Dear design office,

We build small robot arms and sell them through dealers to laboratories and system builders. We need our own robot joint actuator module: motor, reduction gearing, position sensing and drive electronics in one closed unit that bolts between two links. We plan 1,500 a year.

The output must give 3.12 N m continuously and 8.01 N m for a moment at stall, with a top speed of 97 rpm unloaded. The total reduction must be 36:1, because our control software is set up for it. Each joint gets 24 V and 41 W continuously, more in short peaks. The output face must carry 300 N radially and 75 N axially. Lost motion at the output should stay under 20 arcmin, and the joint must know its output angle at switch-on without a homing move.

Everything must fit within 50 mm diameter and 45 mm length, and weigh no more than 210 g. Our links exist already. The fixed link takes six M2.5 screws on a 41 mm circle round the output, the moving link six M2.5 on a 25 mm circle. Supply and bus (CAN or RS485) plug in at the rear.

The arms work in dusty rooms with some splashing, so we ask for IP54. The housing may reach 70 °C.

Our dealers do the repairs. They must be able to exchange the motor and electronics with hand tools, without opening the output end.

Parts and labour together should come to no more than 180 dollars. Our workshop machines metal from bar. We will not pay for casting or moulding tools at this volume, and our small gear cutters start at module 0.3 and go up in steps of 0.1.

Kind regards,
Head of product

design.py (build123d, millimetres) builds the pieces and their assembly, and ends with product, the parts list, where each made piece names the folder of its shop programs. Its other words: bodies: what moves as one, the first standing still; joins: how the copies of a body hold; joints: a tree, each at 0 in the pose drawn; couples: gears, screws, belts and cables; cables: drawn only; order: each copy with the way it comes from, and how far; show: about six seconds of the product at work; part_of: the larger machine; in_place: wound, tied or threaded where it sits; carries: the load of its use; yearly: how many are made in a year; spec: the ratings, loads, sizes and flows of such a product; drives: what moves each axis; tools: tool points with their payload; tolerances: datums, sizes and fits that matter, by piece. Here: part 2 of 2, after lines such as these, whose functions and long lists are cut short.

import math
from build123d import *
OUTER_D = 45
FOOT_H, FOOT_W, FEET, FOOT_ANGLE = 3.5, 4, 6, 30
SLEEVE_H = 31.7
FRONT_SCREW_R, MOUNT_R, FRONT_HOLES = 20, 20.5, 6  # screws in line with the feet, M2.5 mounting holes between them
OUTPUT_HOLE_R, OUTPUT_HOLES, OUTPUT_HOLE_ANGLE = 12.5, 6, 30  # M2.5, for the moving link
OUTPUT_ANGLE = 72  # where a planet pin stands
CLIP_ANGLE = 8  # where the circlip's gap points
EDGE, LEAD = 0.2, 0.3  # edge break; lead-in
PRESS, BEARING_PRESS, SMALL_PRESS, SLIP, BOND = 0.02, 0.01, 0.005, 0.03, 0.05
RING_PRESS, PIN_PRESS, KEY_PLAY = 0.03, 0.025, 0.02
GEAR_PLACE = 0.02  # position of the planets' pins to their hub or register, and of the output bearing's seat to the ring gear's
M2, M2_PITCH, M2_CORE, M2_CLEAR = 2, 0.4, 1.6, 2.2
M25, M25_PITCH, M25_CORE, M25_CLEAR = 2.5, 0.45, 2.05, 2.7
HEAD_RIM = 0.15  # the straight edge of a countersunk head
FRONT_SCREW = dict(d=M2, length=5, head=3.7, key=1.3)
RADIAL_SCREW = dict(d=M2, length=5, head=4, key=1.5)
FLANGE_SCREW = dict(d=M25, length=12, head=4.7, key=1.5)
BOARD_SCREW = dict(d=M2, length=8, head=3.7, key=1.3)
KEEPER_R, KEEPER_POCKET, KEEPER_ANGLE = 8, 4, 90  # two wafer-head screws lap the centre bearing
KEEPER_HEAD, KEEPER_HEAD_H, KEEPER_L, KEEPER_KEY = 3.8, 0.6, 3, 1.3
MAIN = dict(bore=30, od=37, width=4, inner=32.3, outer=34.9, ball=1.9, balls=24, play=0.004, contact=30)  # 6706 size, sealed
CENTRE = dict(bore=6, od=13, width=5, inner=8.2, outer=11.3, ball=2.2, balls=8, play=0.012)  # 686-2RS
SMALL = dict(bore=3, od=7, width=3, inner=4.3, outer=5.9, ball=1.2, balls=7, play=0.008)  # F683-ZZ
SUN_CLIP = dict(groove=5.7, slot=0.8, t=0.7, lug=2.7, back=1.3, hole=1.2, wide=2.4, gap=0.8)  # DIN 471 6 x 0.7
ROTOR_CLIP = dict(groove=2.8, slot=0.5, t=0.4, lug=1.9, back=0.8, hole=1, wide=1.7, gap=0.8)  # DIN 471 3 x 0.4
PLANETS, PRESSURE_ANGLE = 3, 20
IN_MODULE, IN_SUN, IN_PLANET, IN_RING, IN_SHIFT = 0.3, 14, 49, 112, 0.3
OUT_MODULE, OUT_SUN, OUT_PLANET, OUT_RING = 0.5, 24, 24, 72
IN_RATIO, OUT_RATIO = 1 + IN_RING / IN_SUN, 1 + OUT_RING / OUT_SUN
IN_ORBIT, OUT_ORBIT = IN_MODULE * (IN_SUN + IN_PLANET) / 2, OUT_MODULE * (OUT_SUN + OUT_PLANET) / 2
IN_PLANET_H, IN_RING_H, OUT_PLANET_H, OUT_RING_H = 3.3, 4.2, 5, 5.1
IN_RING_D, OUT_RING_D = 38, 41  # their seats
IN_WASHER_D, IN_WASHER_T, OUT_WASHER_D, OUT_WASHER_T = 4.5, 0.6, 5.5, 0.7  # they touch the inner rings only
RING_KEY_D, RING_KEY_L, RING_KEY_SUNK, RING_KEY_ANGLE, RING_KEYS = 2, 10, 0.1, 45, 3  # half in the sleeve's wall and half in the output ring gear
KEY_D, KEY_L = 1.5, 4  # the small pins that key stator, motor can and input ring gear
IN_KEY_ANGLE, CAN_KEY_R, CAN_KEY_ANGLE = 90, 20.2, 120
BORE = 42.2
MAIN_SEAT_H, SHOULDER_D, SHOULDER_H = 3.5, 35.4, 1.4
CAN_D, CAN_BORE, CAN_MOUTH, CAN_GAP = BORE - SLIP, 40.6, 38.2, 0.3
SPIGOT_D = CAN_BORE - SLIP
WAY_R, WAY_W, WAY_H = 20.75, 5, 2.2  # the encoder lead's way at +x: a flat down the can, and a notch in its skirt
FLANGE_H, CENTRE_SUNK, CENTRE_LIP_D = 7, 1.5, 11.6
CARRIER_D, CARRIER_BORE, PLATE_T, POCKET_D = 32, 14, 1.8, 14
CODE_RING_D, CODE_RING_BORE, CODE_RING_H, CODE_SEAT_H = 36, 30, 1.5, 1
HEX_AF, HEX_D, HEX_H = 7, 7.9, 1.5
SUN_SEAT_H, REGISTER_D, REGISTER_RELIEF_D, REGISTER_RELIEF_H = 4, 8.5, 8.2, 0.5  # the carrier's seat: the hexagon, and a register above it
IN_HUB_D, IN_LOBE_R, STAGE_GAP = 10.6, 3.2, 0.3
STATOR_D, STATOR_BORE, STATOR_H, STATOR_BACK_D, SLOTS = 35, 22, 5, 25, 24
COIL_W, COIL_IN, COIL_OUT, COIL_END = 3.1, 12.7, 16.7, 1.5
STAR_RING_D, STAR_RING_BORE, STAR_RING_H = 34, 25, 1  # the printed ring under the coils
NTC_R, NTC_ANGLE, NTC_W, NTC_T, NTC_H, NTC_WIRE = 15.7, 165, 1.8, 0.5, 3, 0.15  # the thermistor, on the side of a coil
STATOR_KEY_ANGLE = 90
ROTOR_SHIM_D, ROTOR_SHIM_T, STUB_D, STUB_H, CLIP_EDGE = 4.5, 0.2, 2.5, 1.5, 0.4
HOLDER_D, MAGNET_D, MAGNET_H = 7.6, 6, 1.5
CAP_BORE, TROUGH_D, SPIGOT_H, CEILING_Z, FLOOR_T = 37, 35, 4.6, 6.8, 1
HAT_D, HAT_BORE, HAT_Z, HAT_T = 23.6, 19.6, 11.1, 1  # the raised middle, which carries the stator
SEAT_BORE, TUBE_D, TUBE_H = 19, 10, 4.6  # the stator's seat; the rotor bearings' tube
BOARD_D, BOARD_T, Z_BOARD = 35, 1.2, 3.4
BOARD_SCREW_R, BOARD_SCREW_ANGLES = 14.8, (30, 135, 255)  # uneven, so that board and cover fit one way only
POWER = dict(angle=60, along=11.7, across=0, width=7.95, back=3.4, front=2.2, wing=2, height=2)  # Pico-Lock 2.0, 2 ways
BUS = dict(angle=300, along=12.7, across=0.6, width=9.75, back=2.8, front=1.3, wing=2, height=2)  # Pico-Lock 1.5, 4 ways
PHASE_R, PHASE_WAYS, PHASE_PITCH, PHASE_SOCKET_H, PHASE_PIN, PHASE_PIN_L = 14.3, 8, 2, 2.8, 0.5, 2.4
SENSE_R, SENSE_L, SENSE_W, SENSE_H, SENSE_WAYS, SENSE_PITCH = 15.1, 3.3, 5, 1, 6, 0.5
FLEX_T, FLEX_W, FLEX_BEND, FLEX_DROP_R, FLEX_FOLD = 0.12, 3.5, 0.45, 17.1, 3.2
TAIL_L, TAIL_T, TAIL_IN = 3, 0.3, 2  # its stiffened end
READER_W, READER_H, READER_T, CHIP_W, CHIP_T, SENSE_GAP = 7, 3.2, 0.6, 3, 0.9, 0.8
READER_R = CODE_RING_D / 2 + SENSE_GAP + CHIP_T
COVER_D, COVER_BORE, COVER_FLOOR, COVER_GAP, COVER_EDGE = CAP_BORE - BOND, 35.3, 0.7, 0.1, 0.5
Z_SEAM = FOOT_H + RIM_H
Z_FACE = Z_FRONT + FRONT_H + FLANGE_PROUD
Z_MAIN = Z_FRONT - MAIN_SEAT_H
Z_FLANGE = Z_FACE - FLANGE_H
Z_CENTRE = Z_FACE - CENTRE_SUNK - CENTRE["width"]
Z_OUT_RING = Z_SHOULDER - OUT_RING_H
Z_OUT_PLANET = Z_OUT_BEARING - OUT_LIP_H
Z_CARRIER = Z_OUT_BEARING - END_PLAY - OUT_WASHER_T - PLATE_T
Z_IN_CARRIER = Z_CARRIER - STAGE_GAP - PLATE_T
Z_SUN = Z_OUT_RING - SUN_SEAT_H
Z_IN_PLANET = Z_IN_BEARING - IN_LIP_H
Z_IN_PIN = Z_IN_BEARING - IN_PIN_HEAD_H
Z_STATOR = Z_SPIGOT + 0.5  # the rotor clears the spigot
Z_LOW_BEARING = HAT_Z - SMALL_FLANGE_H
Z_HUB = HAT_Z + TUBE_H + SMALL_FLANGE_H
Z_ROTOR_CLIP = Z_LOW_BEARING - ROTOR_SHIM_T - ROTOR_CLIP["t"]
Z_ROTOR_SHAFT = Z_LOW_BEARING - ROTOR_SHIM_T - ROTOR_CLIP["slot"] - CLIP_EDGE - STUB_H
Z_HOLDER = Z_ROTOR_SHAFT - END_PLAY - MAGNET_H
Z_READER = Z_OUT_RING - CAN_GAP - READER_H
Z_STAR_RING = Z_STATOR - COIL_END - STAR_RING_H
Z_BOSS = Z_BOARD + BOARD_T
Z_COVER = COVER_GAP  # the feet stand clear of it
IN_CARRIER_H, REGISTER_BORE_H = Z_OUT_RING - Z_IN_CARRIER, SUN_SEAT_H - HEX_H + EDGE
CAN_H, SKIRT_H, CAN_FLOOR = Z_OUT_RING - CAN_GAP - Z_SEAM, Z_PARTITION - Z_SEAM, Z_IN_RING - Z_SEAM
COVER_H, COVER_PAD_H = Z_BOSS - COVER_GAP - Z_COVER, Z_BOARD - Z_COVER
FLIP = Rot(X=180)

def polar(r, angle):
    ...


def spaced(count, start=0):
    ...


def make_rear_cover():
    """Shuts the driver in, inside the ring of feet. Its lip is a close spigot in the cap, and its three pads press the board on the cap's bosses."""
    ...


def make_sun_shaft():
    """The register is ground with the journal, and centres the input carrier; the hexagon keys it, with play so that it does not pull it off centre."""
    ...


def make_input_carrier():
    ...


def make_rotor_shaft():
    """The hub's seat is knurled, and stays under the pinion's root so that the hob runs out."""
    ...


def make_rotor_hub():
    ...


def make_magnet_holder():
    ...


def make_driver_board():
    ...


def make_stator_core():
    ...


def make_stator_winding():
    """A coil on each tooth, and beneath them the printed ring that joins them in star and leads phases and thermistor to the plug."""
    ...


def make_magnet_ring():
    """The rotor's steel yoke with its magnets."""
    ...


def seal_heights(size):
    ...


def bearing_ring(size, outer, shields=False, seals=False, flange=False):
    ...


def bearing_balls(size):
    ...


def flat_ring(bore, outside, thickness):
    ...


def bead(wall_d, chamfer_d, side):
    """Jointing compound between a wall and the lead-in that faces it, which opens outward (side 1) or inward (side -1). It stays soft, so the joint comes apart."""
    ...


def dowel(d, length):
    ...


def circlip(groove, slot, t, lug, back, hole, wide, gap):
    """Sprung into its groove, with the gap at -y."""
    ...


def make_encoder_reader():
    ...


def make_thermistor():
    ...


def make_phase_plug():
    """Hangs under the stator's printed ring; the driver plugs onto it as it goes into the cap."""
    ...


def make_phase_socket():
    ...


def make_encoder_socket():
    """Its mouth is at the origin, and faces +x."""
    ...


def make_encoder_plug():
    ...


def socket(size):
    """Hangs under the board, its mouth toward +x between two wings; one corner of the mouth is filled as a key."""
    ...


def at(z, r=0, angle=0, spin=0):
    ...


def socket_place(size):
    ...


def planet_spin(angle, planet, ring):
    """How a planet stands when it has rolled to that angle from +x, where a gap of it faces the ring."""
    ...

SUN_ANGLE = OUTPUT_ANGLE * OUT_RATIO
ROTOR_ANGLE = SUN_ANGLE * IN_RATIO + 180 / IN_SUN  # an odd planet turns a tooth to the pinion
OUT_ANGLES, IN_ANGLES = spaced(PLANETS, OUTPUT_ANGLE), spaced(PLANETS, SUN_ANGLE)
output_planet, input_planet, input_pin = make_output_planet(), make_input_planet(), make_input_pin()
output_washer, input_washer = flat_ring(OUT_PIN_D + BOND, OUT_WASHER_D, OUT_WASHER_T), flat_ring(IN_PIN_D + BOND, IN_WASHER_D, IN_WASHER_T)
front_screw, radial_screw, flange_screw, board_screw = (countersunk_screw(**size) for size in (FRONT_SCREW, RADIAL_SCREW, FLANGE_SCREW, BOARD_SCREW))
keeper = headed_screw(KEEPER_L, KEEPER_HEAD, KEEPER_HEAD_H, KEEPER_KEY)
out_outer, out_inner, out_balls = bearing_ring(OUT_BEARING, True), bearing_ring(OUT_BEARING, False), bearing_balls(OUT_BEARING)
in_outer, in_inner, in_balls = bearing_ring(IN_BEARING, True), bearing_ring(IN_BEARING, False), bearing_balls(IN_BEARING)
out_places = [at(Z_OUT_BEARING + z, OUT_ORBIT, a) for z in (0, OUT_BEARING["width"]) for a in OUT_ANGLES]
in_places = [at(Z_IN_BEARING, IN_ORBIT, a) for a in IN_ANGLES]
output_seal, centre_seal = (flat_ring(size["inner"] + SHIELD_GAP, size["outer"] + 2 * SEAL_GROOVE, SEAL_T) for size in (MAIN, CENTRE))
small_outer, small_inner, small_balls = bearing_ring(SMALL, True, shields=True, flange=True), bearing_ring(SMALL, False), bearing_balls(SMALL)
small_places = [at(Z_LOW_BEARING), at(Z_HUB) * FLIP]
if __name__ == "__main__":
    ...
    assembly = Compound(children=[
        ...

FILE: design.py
        *[at(Z_OUT_PLANET, OUT_ORBIT, a, planet_spin(a, OUT_PLANET, OUT_RING)) * output_planet for a in OUT_ANGLES],  # Output planet
        *[place * out_outer for place in out_places],  # Output planet bearing outer ring
        *[place * out_inner for place in out_places],  # Output planet bearing inner ring
        *[place * out_balls for place in out_places],  # Output planet bearing balls
        *[at(z, OUT_ORBIT, a) * output_washer for z in (Z_FLANGE - OUT_WASHER_T, Z_CARRIER + PLATE_T) for a in OUT_ANGLES],  # Output thrust washer
        at(Z_CARRIER + CODE_SEAT_H - CODE_RING_H) * flat_ring(CODE_RING_BORE, CODE_RING_D, CODE_RING_H),  # Encoder ring-1
        at(Z_READER, READER_R) * make_encoder_reader(),  # Encoder reader-1
        at(Z_CENTRE) * bearing_ring(CENTRE, True, seals=True),  # Centre bearing outer ring-1
        at(Z_CENTRE) * bearing_ring(CENTRE, False),  # Centre bearing inner ring-1
        at(Z_CENTRE) * bearing_balls(CENTRE),  # Centre bearing balls-1
        *[at(Z_CENTRE + z) * centre_seal for z in seal_heights(CENTRE)],  # Centre bearing seal
        *[at(Z_FACE - CENTRE_SUNK, KEEPER_R, a) * keeper for a in spaced(2, OUTPUT_ANGLE + KEEPER_ANGLE)],  # Bearing screw
        at(Z_SUN, spin=SUN_ANGLE) * make_sun_shaft(),  # Sun shaft-1
        at(Z_FACE - CENTRE_SUNK, spin=CLIP_ANGLE + 90) * circlip(**SUN_CLIP),  # Sun circlip-1
        at(Z_IN_CARRIER, spin=SUN_ANGLE) * make_input_carrier(),  # Input carrier-1
        *[at(Z_IN_PIN, IN_ORBIT, a) * input_pin for a in IN_ANGLES],  # Input pin
        *[at(Z_IN_PLANET, IN_ORBIT, a, planet_spin(a, IN_PLANET, IN_RING)) * input_planet for a in IN_ANGLES],  # Input planet
        *[place * in_outer for place in in_places],  # Input planet bearing outer ring
        *[place * in_inner for place in in_places],  # Input planet bearing inner ring
        *[place * in_balls for place in in_places],  # Input planet bearing balls
        *[at(Z_IN_CARRIER - IN_WASHER_T, IN_ORBIT, a) * input_washer for a in IN_ANGLES],  # Input thrust washer
        at(Z_ROTOR_SHAFT, spin=ROTOR_ANGLE) * make_rotor_shaft(),  # Rotor shaft-1
        at(Z_HUB) * make_rotor_hub(),  # Rotor hub-1
        at(Z_STATOR) * make_magnet_ring(),  # Rotor magnet ring-1
        at(Z_STATOR) * make_stator_core(),  # Stator core-1
        at(Z_STATOR) * make_stator_winding(),  # Stator winding-1
        at(Z_STATOR, spin=NTC_ANGLE) * make_thermistor(),  # Winding thermistor-1
        at(Z_STATOR, STATOR_BORE / 2, STATOR_KEY_ANGLE) * dowel(KEY_D, STATOR_H),  # Stator key-1
        *[place * small_outer for place in small_places],  # Rotor bearing outer ring
        *[place * small_inner for place in small_places],  # Rotor bearing inner ring
        *[place * small_balls for place in small_places],  # Rotor bearing balls
        at(Z_LOW_BEARING - ROTOR_SHIM_T) * flat_ring(SMALL["bore"] + BOND, ROTOR_SHIM_D, ROTOR_SHIM_T),  # Rotor shim-1
        at(Z_ROTOR_CLIP) * circlip(**ROTOR_CLIP),  # Rotor circlip-1
        at(Z_HOLDER) * make_magnet_holder(),  # Magnet holder-1
        at(Z_HOLDER) * dowel(MAGNET_D, MAGNET_H),  # Encoder magnet-1
        at(Z_BOARD) * make_driver_board(),  # Driver board-1
        at(Z_COVER) * make_rear_cover(),  # Rear cover-1
        at(Z_COVER + COVER_H) * FLIP * bead(CAP_BORE, COVER_D, -1),  # Cover seal-1
        *[at(Z_COVER, BOARD_SCREW_R, a) * FLIP * board_screw for a in BOARD_SCREW_ANGLES],  # Board screw
        socket_place(POWER) * socket(POWER),  # Power socket-1
        socket_place(BUS) * socket(BUS),  # Bus socket-1
        at(Z_BOSS + PHASE_SOCKET_H, -PHASE_R) * make_phase_socket(),  # Phase socket-1
        at(Z_BOSS + PHASE_SOCKET_H, -PHASE_R) * make_phase_plug(),  # Phase plug-1
        at(Z_BOARD - SENSE_H / 2, SENSE_R) * make_encoder_socket(),  # Encoder socket-1
        at(Z_BOARD - SENSE_H / 2, SENSE_R) * make_encoder_plug(),  # Encoder plug-1
    ])


def copies(name, last, first=1):
    return [f"{name}-{k}" for k in range(first, last + 1)]


def made(folder, material, finish, **more):
    return {"folder": folder, "material": material, "finish": finish, **more}


def bought(name, material, finish, grams, **more):
    return {"bought": name, "material": material, "finish": finish, "grams": grams, **more}


def male_thread(d, pitch, start, length):
    return [{"male": True, "d": d, "pitch": pitch, "from": [0, 0, -start], "to": [0, 0, -length]}]


def sunk_thread(size, pitch):
    return male_thread(size["d"], pitch, HEAD_RIM + (size["head"] - size["d"]) / 2, size["length"])


def hinge(name, on, z, r=0, angle=0):
    return {"name": name, "type": "hinge", "on": on, "moves": name, "at": [*polar(r, angle), z], "axis": [0, 0, 1]}


def from_front(*names, travel=15):
    return {"put": list(names), "from": [0, 0, 1], "travel": travel}


def from_rear(*names, travel=40):
    return {"put": list(names), "from": [0, 0, -1], "travel": travel}


def from_side(name, angle, travel=8):
    return {"put": [name], "from": [*polar(1, angle), 0], "travel": travel}


def bearing(name, k=1):
    return [f"{name} outer ring-{k}", f"{name} inner ring-{k}", f"{name} balls-{k}"]


def planet_bearings(stage, part, *numbers):
    return [f"{stage} planet bearing {part}-{k}" for k in numbers]


def thermistor_lead(r):
    """From the thermistor down the slot to the stator's printed ring."""
    x, y, _ = (Rot(Z=NTC_ANGLE) * Pos(r, (COIL_W + NTC_T) / 2)).position
    return {"d": NTC_WIRE, "finish": "copper", "through": [["frame", [x, y, z], [0, 0, -1]] for z in (Z_STATOR + (STATOR_H - NTC_H) / 2, Z_STAR_RING + STAR_RING_H + LEAD)]}


def encoder_lead():
    """Flat flex, stuck to the can's flat; under the board it lies in a fold, which gives 12 mm of slack for plugging."""
    down, inward, outward, bend = [0, 0, -1], [-1, 0, 0], [1, 0, 0], FLEX_BEND
    wall, cross, tail_r, tail_z = WAY_R + FLEX_T, Z_SEAM + WAY_H / 2, SENSE_R - TAIL_IN + TAIL_L, Z_BOARD - SENSE_H / 2
    way = [(READER_R + READER_T, Z_READER + READER_H / 2, outward), (wall, Z_READER + bend, down), (wall, cross + bend, down), (wall - bend, cross, inward),
           (FLEX_DROP_R + bend, cross, inward), (FLEX_DROP_R, cross - bend, down), (FLEX_DROP_R, tail_z - 3 * bend, down), (FLEX_DROP_R - bend, tail_z - 4 * bend, inward),
           (tail_r - FLEX_FOLD, tail_z - 4 * bend, inward), (tail_r - FLEX_FOLD - bend, tail_z - 3 * bend, [0, 0, 1]), (tail_r - FLEX_FOLD, tail_z - 2 * bend, outward),
           (tail_r, tail_z - 2 * bend, outward), (tail_r + bend, tail_z - bend, [0, 0, 1]), (tail_r, tail_z, inward)]
    return {"d": FLEX_T, "finish": "#c8862a plastic", "through": [["frame", [x, 0, z], heading] for x, z, heading in way]}


BLACK = "#26272c anodised aluminium"
MOTOR = "frameless outer-rotor torque motor 3505, 40 x 9.5, bore 22, 24 slots 22 poles, 24 V 1.7 A, 4.47 ohm, 0.1 N m"
MAIN_NAME = "thin section ball bearing 30 x 37 x 4, four-point contact, sealed, radial clearance 0 to 0.008"
CENTRE_NAME = "ball bearing 686-2RS, 6 x 13 x 5, rubber seals"
SMALL_NAME = "flanged ball bearing F683-ZZ, 3 x 7 x 3"
OUT_BEARING_NAME = "miniature ball bearing MR84, 4 x 8 x 2, open, clearance MC3"
IN_BEARING_NAME = "miniature ball bearing MR83, 3 x 8 x 2.5, open, clearance MC3"
ENCODER = "off-axis magnetic encoder ring and reader 36, bore 30, absolute 14 bit, 3.3 V SPI"
RATED_TORQUE, STALL_TORQUE, TOP_RPM, AXIAL_LOAD, RADIAL_LOAD = 3.12, 8.01, 97, 75, 300
RING_SEAT, REGISTER_SEAT = [OUT_RING_D / 2, 0, Z_OUT_RING - Z_SEAM + OUT_RING_H / 2], [REGISTER_D / 2, 0, IN_CARRIER_H - REGISTER_BORE_H / 2]

product = {
    "name": "Planetary robot joint actuator, 45 mm, 36:1",
    "yearly": 1500,
    "part_of": "robot arm",
    "pieces": {
        "Sleeve": made("sleeve", "aluminium 6061-T6", BLACK),
        "Front ring": made("front_ring", "aluminium 6061-T6", BLACK),
        "Rear cap": made("rear_cap", "aluminium 6061-T6", BLACK),
        "Motor can": made("motor_can", "aluminium 6061-T6", "aluminium"),
        "Rear cover": made("rear_cover", "aluminium 6061-T6", BLACK),
        "Output flange": made("output_flange", "aluminium 7075-T6", "aluminium"),
        "Output carrier": made("output_carrier", "aluminium 7075-T6", "aluminium"),
        "Output planet": made("output_planet", "phosphor bronze", "bronze"),
        "Output ring gear": made("output_ring_gear", "brass C360", "brass"),
        "Sun shaft": made("sun_shaft", "case-hardening steel 16MnCr5", "polished steel"),
        "Input carrier": made("input_carrier", "alloy steel 42CrMo4", "steel"),
        "Input pin": made("input_pin", "bearing steel 100Cr6", "ground steel"),
        "Input planet": made("input_planet", "phosphor bronze", "bronze"),
        "Input ring gear": made("input_ring_gear", "brass C360", "brass"),
        "Rotor shaft": made("rotor_shaft", "case-hardening steel 16MnCr5", "ground steel"),
        "Rotor hub": made("rotor_hub", "aluminium 7075-T6", "aluminium"),
        "Magnet holder": made("magnet_holder", "brass C360", "brass"),
        "Driver board": made("driver_board", "FR4", "green"),
        "Stator core": bought(MOTOR, "laminated silicon steel", "steel", 13),
        "Stator winding": bought(MOTOR, "copper, varnished", "copper", 8),
        "Rotor magnet ring": bought(MOTOR, "steel ring with neodymium magnets", "nickel", 11),
        "Output bearing outer ring": bought(MAIN_NAME, "bearing steel", "ground steel", 3.2),
        "Output bearing inner ring": bought(MAIN_NAME, "bearing steel", "ground steel", 3),
        "Output bearing balls": bought(MAIN_NAME, "steel balls in a cage", "steel", 0.8),
        "Output bearing seal": bought(MAIN_NAME, "rubber NBR", "black rubber", 0.1),
        "Centre bearing outer ring": bought(CENTRE_NAME, "bearing steel", "ground steel", 1.1),
        "Centre bearing inner ring": bought(CENTRE_NAME, "bearing steel", "ground steel", 0.9),
        "Centre bearing balls": bought(CENTRE_NAME, "steel balls in a cage", "steel", 0.4),
        "Centre bearing seal": bought(CENTRE_NAME, "rubber NBR", "black rubber", 0.03),
        "Rotor bearing outer ring": bought(SMALL_NAME, "bearing steel", "ground steel", 0.32),
        "Rotor bearing inner ring": bought(SMALL_NAME, "bearing steel", "ground steel", 0.15),
        "Rotor bearing balls": bought(SMALL_NAME, "steel balls in a cage", "steel", 0.06),
        "Output planet bearing outer ring": bought(OUT_BEARING_NAME, "bearing steel", "ground steel", 0.2),
        "Output planet bearing inner ring": bought(OUT_BEARING_NAME, "bearing steel", "ground steel", 0.13),
        "Output planet bearing balls": bought(OUT_BEARING_NAME, "steel balls in a cage", "steel", 0.06),
        "Input planet bearing outer ring": bought(IN_BEARING_NAME, "bearing steel", "ground steel", 0.3),
        "Input planet bearing inner ring": bought(IN_BEARING_NAME, "bearing steel", "ground steel", 0.16),
        "Input planet bearing balls": bought(IN_BEARING_NAME, "steel balls in a cage", "steel", 0.06),
        "Seam seal": bought("non-setting silicone jointing compound, 0.01 ml", "silicone", "black rubber", 0.008),
        "Cover seal": bought("non-setting silicone jointing compound, 0.01 ml", "silicone", "black rubber", 0.007),
        "Winding thermistor": bought("thin-film NTC thermistor 10 kohm, 0.5 thick, to 150 C", "polyimide film", "#c8862a plastic", 0.01),
        "Encoder ring": bought(ENCODER, "bonded neodymium magnet", "dark grey plastic", 2.7),
        "Encoder reader": bought(ENCODER, "glass-epoxy board with sensor chip", "black plastic", 0.1),
        "Encoder magnet": bought("disc magnet 6 x 1.5, N35SH, diametrically magnetised", "neodymium magnet", "nickel", 0.3),
        "Output pin": bought("hardened dowel pin 4 h6 x 13.5, steel", "hardened steel", "steel", 1.3),
        "Key pin": bought("hardened dowel pin 2 m6 x 10, steel, ISO 8734", "hardened steel", "steel", 0.25),
        "Can key": bought("hardened dowel pin 1.5 m6 x 4, steel, ISO 8734", "hardened steel", "steel", 0.06),
        "Stator key": bought("hardened dowel pin 1.5 m6 x 5, steel, ISO 8734", "hardened steel", "steel", 0.07),
        "Output thrust washer": bought("bearing shim washer 4 x 5.5 x 0.7, steel", "spring steel", "steel", 0.06),
        "Input thrust washer": bought("bearing shim washer 3 x 4.5 x 0.6, steel", "spring steel", "steel", 0.04),
        "Rotor shim": bought("bearing shim washer 3 x 4.5 x 0.2, steel", "spring steel", "steel", 0.013),
        "Sun circlip": bought("shaft circlip DIN 471 6 x 0.7, groove 5.7 x 0.8", "spring steel", "blackened spring steel", 0.14, flexible=True),
        "Rotor circlip": bought("shaft circlip DIN 471 3 x 0.4, groove 2.8 x 0.5", "spring steel", "blackened spring steel", 0.03, flexible=True),
        "Front screw": bought("countersunk socket screw M2 x 5, head 3.7, 10.9, with locking patch", "steel", "blackened steel", 0.13, threads=sunk_thread(FRONT_SCREW, M2_PITCH)),
        "Radial screw": bought("countersunk socket screw M2 x 5, head 4, 10.9, with locking patch", "steel", "#7d6a58 steel", 0.14, threads=sunk_thread(RADIAL_SCREW, M2_PITCH)),
        "Flange screw": bought("countersunk socket screw M2.5 x 12, head 4.7, 10.9, with locking patch", "steel", "blackened steel", 0.45, threads=sunk_thread(FLANGE_SCREW, M25_PITCH)),
        "Bearing screw": bought("wafer head socket screw M2 x 3, with locking patch", "steel", "blackened steel", 0.1, threads=male_thread(M2, M2_PITCH, 0, KEEPER_L)),
        "Board screw": bought("countersunk socket screw M2 x 8, head 3.7, 10.9, with locking patch", "steel", "blackened steel", 0.2, threads=sunk_thread(BOARD_SCREW, M2_PITCH)),
        "Power socket": bought("board socket Molex Pico-Lock 205338-0002, 2 ways, 150 V 6.5 A", "nylon, tinned copper alloy", "black plastic", 0.15),
        "Bus socket": bought("board socket Molex Pico-Lock 504050-0491, 4 ways, CAN and RS485", "nylon, tinned copper alloy", "black plastic", 0.15),
        "Phase socket": bought("pin header, female 1x8, 2 mm pitch, 2.8 mm high, 3 A a pin", "nylon, gilded copper alloy", "black plastic", 0.2),
        "Phase plug": bought("pin header 1x8, 2 mm pitch, straight, 3 A a pin", "nylon, gilded copper alloy", "black plastic", 0.15),
        "Encoder socket": bought("flat flex socket Hirose FH34SRJ-6S-0.5SH, 6 ways, flip lock", "LCP, gilded copper alloy", "white plastic", 0.03),
        "Encoder plug": bought("stiffened plug end of a flat flex cable, 6 ways, 0.5 mm pitch", "polyimide, gilded copper", "#c8862a plastic", 0.01),
    },
    "bodies": {
        "frame": ["Sleeve-1"],
        "output": ["Output flange-1", "Output carrier-1", "Output bearing inner ring-1", "Centre bearing outer ring-1", "Centre bearing balls-1", *copies("Centre bearing seal", 2), "Encoder ring-1",
                   *copies("Flange screw", PLANETS), *copies("Output pin", PLANETS), *copies("Output thrust washer", 2 * PLANETS), *copies("Bearing screw", 2),
                   *copies("Output planet bearing inner ring", 2 * PLANETS)],
        "sun": ["Sun shaft-1", "Sun circlip-1", "Centre bearing inner ring-1", "Input carrier-1", *copies("Input pin", PLANETS), *copies("Input thrust washer", PLANETS),
                *copies("Input planet bearing inner ring", PLANETS)],
        "rotor": ["Rotor shaft-1", "Rotor hub-1", "Rotor magnet ring-1", "Rotor shim-1", "Rotor circlip-1", "Magnet holder-1", "Encoder magnet-1", *copies("Rotor bearing inner ring", 2)],
        **{f"output planet {k}": [f"Output planet-{k}", *planet_bearings("Output", "outer ring", k, k + PLANETS), *planet_bearings("Output", "balls", k, k + PLANETS)]
           for k in range(1, PLANETS + 1)},
        **{f"input planet {k}": [f"Input planet-{k}", *planet_bearings("Input", "outer ring", k), *planet_bearings("Input", "balls", k)] for k in range(1, PLANETS + 1)},
    },

    "joins": [
        # Outer rings are pressed in with retaining compound, since their aluminium seats open when hot
        ["Output bearing outer ring-1", "Sleeve-1", "press"], ["Output bearing inner ring-1", "Output flange-1", "glue"],
        ["Centre bearing outer ring-1", "Output flange-1", "press"], ["Centre bearing inner ring-1", "Sun shaft-1", "press"],
        *[[pin, "Output flange-1", "press"] for pin in copies("Output pin", PLANETS)],
        *[[ring, f"Output planet-{k}", "press"] for k in range(1, PLANETS + 1) for ring in planet_bearings("Output", "outer ring", k, k + PLANETS)],
        *[[f"Input planet bearing outer ring-{k}", f"Input planet-{k}", "press"] for k in range(1, PLANETS + 1)],
        ["Encoder ring-1", "Output carrier-1", "glue"], ["Encoder reader-1", "Motor can-1", "glue"],
        ["Output ring gear-1", "Sleeve-1", "press"], ["Input ring gear-1", "Motor can-1", "glue"],
        *[[pin, "Sleeve-1", "press"] for pin in copies("Key pin", RING_KEYS)],
        ["Can key-1", "Rear cap-1", "glue"], ["Can key-2", "Motor can-1", "glue"],
        ["Input carrier-1", "Sun shaft-1", "press"],  # on the register, with high-strength retaining compound, which also fills the hexagon's play
        *[[pin, "Input carrier-1", "press"] for pin in copies("Input pin", PLANETS)],
        ["Rotor hub-1", "Rotor shaft-1", "press"], ["Rotor magnet ring-1", "Rotor hub-1", "glue"],
        ["Magnet holder-1", "Rotor shaft-1", "press"], ["Encoder magnet-1", "Magnet holder-1", "glue"],
        *[[ring, "Rear cap-1", "press"] for ring in copies("Rotor bearing outer ring", 2)],
        ["Stator core-1", "Rear cap-1", "glue"], ["Stator key-1", "Rear cap-1", "glue"],
        ["Winding thermistor-1", "Stator winding-1", "glue"], ["Phase plug-1", "Stator winding-1", "solder"],
        *[[f"{name} socket-1", "Driver board-1", "solder"] for name in ("Power", "Bus", "Phase", "Encoder")],
        ["Phase plug-1", "Phase socket-1", "press"], ["Encoder plug-1", "Encoder socket-1", "press"],  # the sockets' spring contacts grip them
    ],
    "joints": [
        hinge("output", "frame", Z_MAIN + MAIN["width"] / 2),
        hinge("sun", "output", Z_CENTRE + CENTRE["width"] / 2),
        hinge("rotor", "frame", HAT_Z + TUBE_H / 2),
        *[hinge(f"output planet {k}", "output", Z_OUT_PLANET + OUT_PLANET_H / 2, OUT_ORBIT, a) for k, a in enumerate(OUT_ANGLES, 1)],
        *[hinge(f"input planet {k}", "sun", Z_IN_PLANET + IN_PLANET_H / 2, IN_ORBIT, a) for k, a in enumerate(IN_ANGLES, 1)],
    ],
    "couples": [
        *[{"follows": f"output planet {k}", "drive": "output", "ratio": -OUT_RING / OUT_PLANET, "between": [f"Output planet-{k}", "Output ring gear-1"]} for k in range(1, PLANETS + 1)],
        {"follows": "sun", "drive": "output planet 1", "ratio": -OUT_PLANET / OUT_SUN, "between": ["Sun shaft-1", "Output planet-1"]},
        *[{"follows": f"input planet {k}", "drive": "output", "ratio": -OUT_RATIO * IN_RING / IN_PLANET, "between": [f"Input planet-{k}", "Input ring gear-1"]} for k in range(1, PLANETS + 1)],
        {"follows": "rotor", "drive": "output", "ratio": IN_RATIO * OUT_RATIO, "between": ["Rotor shaft-1", "Input planet-1"]},
    ],
    "drives": [{"joint": "output", "by": ["Stator core-1", "Rotor magnet ring-1"], "rated": RATED_TORQUE, "peak": STALL_TORQUE, "speed": 6 * TOP_RPM, "brake": False}],
    "tools": [{"on": "Output flange-1", "at": [0, 0, Z_FACE], "payload_kg": round(AXIAL_LOAD / 9.81, 1)}],
    "carries": [{"on": ["Output flange-1"], "newtons": AXIAL_LOAD}],
    # 24 V (12 to 40 V), 1.7 A rated and 4.54 A at stall: from the host to the power socket (6.5 A). The controller caps the continuous draw at 41 W. The host's stop button cuts this rail; there is no brake.
    # Behind the surge diode a soft-start transistor charges the 100 V reservoir with under 1 A, so that plugging in live does not ring it up.
    # If the rail rises over 42 V, as when it is cut while braking, the bridge shorts the phases and the winding takes the energy.
    # 3.3 V, 0.15 A: from the board's step-down converter, for the controller, both encoders and both transceivers.
    # Motor: the board's three-phase bridge, through two pins of the phase socket for each phase (6 A), to the stator's printed ring.
    # Winding thermistor: two leads to that ring, and the socket's end pins to an analogue input; the controller cuts the current back from 100 C and stops at 120 C.
    # Rotor encoder: the chip in the middle of the board, under the magnet. Output encoder: SPI, through the encoder socket and a six-way flat flex lead.
    # CAN and RS485: the bus socket.
    "cables": [encoder_lead(), *[thermistor_lead(NTC_R + side * NTC_W / 4) for side in (-1, 1)]],
    # Teeth and planet bearings get 1 g of synthetic NLGI 1 gear grease as they go in; it is not drawn
    "order": [
        {"put": ["Sleeve-1"]},
        from_front(*copies("Key pin", RING_KEYS)),
        from_rear("Output ring gear-1"),
        {"group": "flange", "steps": [
            {"put": ["Output flange-1"]},
            from_front(*copies("Output pin", PLANETS), travel=20),
            from_front(*bearing("Centre bearing"), *copies("Centre bearing seal", 2)),
            from_front(*copies("Bearing screw", 2)),
            from_rear(*bearing("Output bearing"), *copies("Output bearing seal", 2), travel=20)]},
        from_front("@flange", travel=20),
        from_front("Front ring-1"),
        from_front(*copies("Front screw", FRONT_HOLES)),
        from_rear(*copies("Output thrust washer", PLANETS)),
        *[step for k in range(1, PLANETS + 1) for step in (
            {"group": f"output planet {k}", "steps": [
                {"put": [f"Output planet-{k}"]},
                *[from_front(*bearing("Output planet bearing", n), travel=8) for n in (k, k + PLANETS)]]},
            from_rear(f"@output planet {k}"))],
        from_rear(*copies("Output thrust washer", 2 * PLANETS, PLANETS + 1)),
        {"group": "carrier", "steps": [{"put": ["Output carrier-1"]}, from_rear("Encoder ring-1", travel=5)]},
        from_rear("@carrier"),
        from_front(*copies("Flange screw", PLANETS)),
        {"group": "input stage", "steps": [
            {"put": ["Input carrier-1"]},
            from_front("Sun shaft-1", travel=10),
            *[step for k in range(1, PLANETS + 1) for step in (
                {"group": f"planet {k}", "steps": [
                    {"put": [f"Input planet-{k}"]},
                    from_front(*bearing("Input planet bearing", k), travel=8),
                    from_rear(f"Input pin-{k}", travel=8),
                    from_front(f"Input thrust washer-{k}", travel=8)]},
                from_rear(f"@planet {k}", travel=8))]]},
        from_rear("@input stage"),
        from_front("Sun circlip-1", travel=5),
        # The motor cartridge is built, wired and run on the bench, and comes out again whole when the radial screws are undone.
        {"group": "motor", "steps": [
            {"put": ["Rear cap-1"]},
            from_rear(*bearing("Rotor bearing", 1), travel=15),
            from_front(*bearing("Rotor bearing", 2)),
            {"group": "stator", "steps": [
                {"put": ["Stator core-1", "Stator winding-1"]},
                from_front("Winding thermistor-1", travel=8),
                from_rear("Phase plug-1", travel=5)]},
            from_front("@stator"),
            from_front("Stator key-1"),
            {"group": "rotor", "steps": [
                {"put": ["Rotor hub-1"]},
                from_front("Rotor shaft-1"),
                from_rear("Rotor magnet ring-1", travel=15)]},
            from_front("@rotor"),
            from_rear("Rotor shim-1", travel=15),
            from_rear("Rotor circlip-1", travel=15),
            from_rear("Magnet holder-1", travel=15),
            from_rear("Encoder magnet-1", travel=15),
            from_side("Can key-1", CAN_KEY_ANGLE),
            {"group": "can", "steps": [
                {"put": ["Motor can-1"]},
                from_front("Can key-2", travel=10),
                from_front("Input ring gear-1", travel=10),
                from_front("Encoder reader-1", travel=5)]},
            from_front("@can", travel=20),  # the encoder lead's end is then fed in through the open notch
            {"group": "driver", "steps": [
                {"put": ["Driver board-1"]},
                from_rear("Power socket-1", "Bus socket-1", "Encoder socket-1", travel=5),
                from_front("Phase socket-1", travel=5)]},
            from_rear("@driver", travel=10),
            from_side("Encoder plug-1", 0, TAIL_L),
            {"put": ["Cover seal-1"], "in_place": "poured"},
            from_rear("Rear cover-1", travel=8),
            from_rear(*copies("Board screw", len(BOARD_SCREW_ANGLES)), travel=10),
            {"put": ["Seam seal-1"], "in_place": "poured"}]},
        from_rear("@motor", travel=25),  # turned to and fro until ring gear and pinion mesh; it may stand at any of its six screw places
        *[from_side(screw, a) for screw, a in zip(copies("Radial screw", FEET), spaced(FEET, FOOT_ANGLE))],
    ],
    # The meshes have little backlash, so their seats are held closer than usual, and the press fits of ring gear and input carrier evenly about their sizes.
    "tolerances": {
        "Output flange": {"features": [{"at": [*polar(OUT_ORBIT, a), FLANGE_H / 2], "size": "H7", "position": GEAR_PLACE} for a in spaced(PLANETS)]},
        "Sleeve": {"datums": [[*polar(FRONT_SCREW_R, FOOT_ANGLE / 2), SLEEVE_H], RING_SEAT],
                   "features": [{"at": RING_SEAT, "size": "JS7"},
                                {"at": [(MAIN["od"] - BEARING_PRESS) / 2, 0, SLEEVE_H - MAIN_SEAT_H / 2], "size": "H7", "position": GEAR_PLACE},
                                {"at": [BORE / 2, 0, CAN_H / 2], "size": "H7"}]},
        "Output ring gear": {"features": [{"at": [(OUT_RING_D + RING_PRESS) / 2, 0, OUT_RING_H / 2], "size": "js7"}]},
        "Sun shaft": {"features": [{"at": [(REGISTER_D + PRESS) / 2, 0, (HEX_H + SUN_SEAT_H) / 2], "size": "js5"}]},
        "Input carrier": {"datums": [[IN_HUB_D / 2 - LEAD, 0, IN_CARRIER_H], REGISTER_SEAT],
                          "features": [{"at": REGISTER_SEAT, "size": "JS6"},
                                       *[{"at": [*polar(IN_ORBIT, a), PLATE_T / 2], "size": "H7", "position": GEAR_PLACE} for a in spaced(PLANETS)]]},
        "Motor can": {"features": [{"at": [-d / 2, 0, z], "size": size}
                                   for d, z, size in ((CAN_D, CAN_H / 2, "h7"), (CAN_BORE, SPIGOT_H / 2, "H7"), (IN_RING_D, CAN_FLOOR + IN_RING_H / 2, "H7"))]},
        "Input ring gear": {"features": [{"at": [(IN_RING_D - SLIP) / 2, 0, IN_RING_H / 2], "size": "h7"}]},
        "Rear cap": {"features": [{"at": [-SPIGOT_D / 2, 0, Z_SEAM + SPIGOT_H / 2], "size": "h7"}]},
    },
    "show": [{"move": {"output": 120}, "seconds": 1.5}, {"move": {"output": -90}, "seconds": 2}, {"move": {"output": 360}, "seconds": 2.5}],
    # IP54 by the sealed bearings, the cover, two beads of jointing compound and the varnish on the board; the two sockets are shut only by their plugs
    # and the compound packed round them once they are plugged in, which is still to be splash-tested
    "spec": {
        "size": [OUTER_D, OUTER_D, Z_FACE], "grams": 188, "volts": 24, "watts": 41, "ip": 54,
        "mates": [["Output flange-1", f"PCD {2 * OUTPUT_HOLE_R:g}"], ["Front ring-1", f"PCD {2 * MOUNT_R:g}"]],
        "loads": [{"joint": "output", "newton_metres": STALL_TORQUE}, {"on": "Output flange-1", "newtons": RADIAL_LOAD, "way": [1, 0, 0], "at": [0, 0, Z_FACE]}],
    },
}
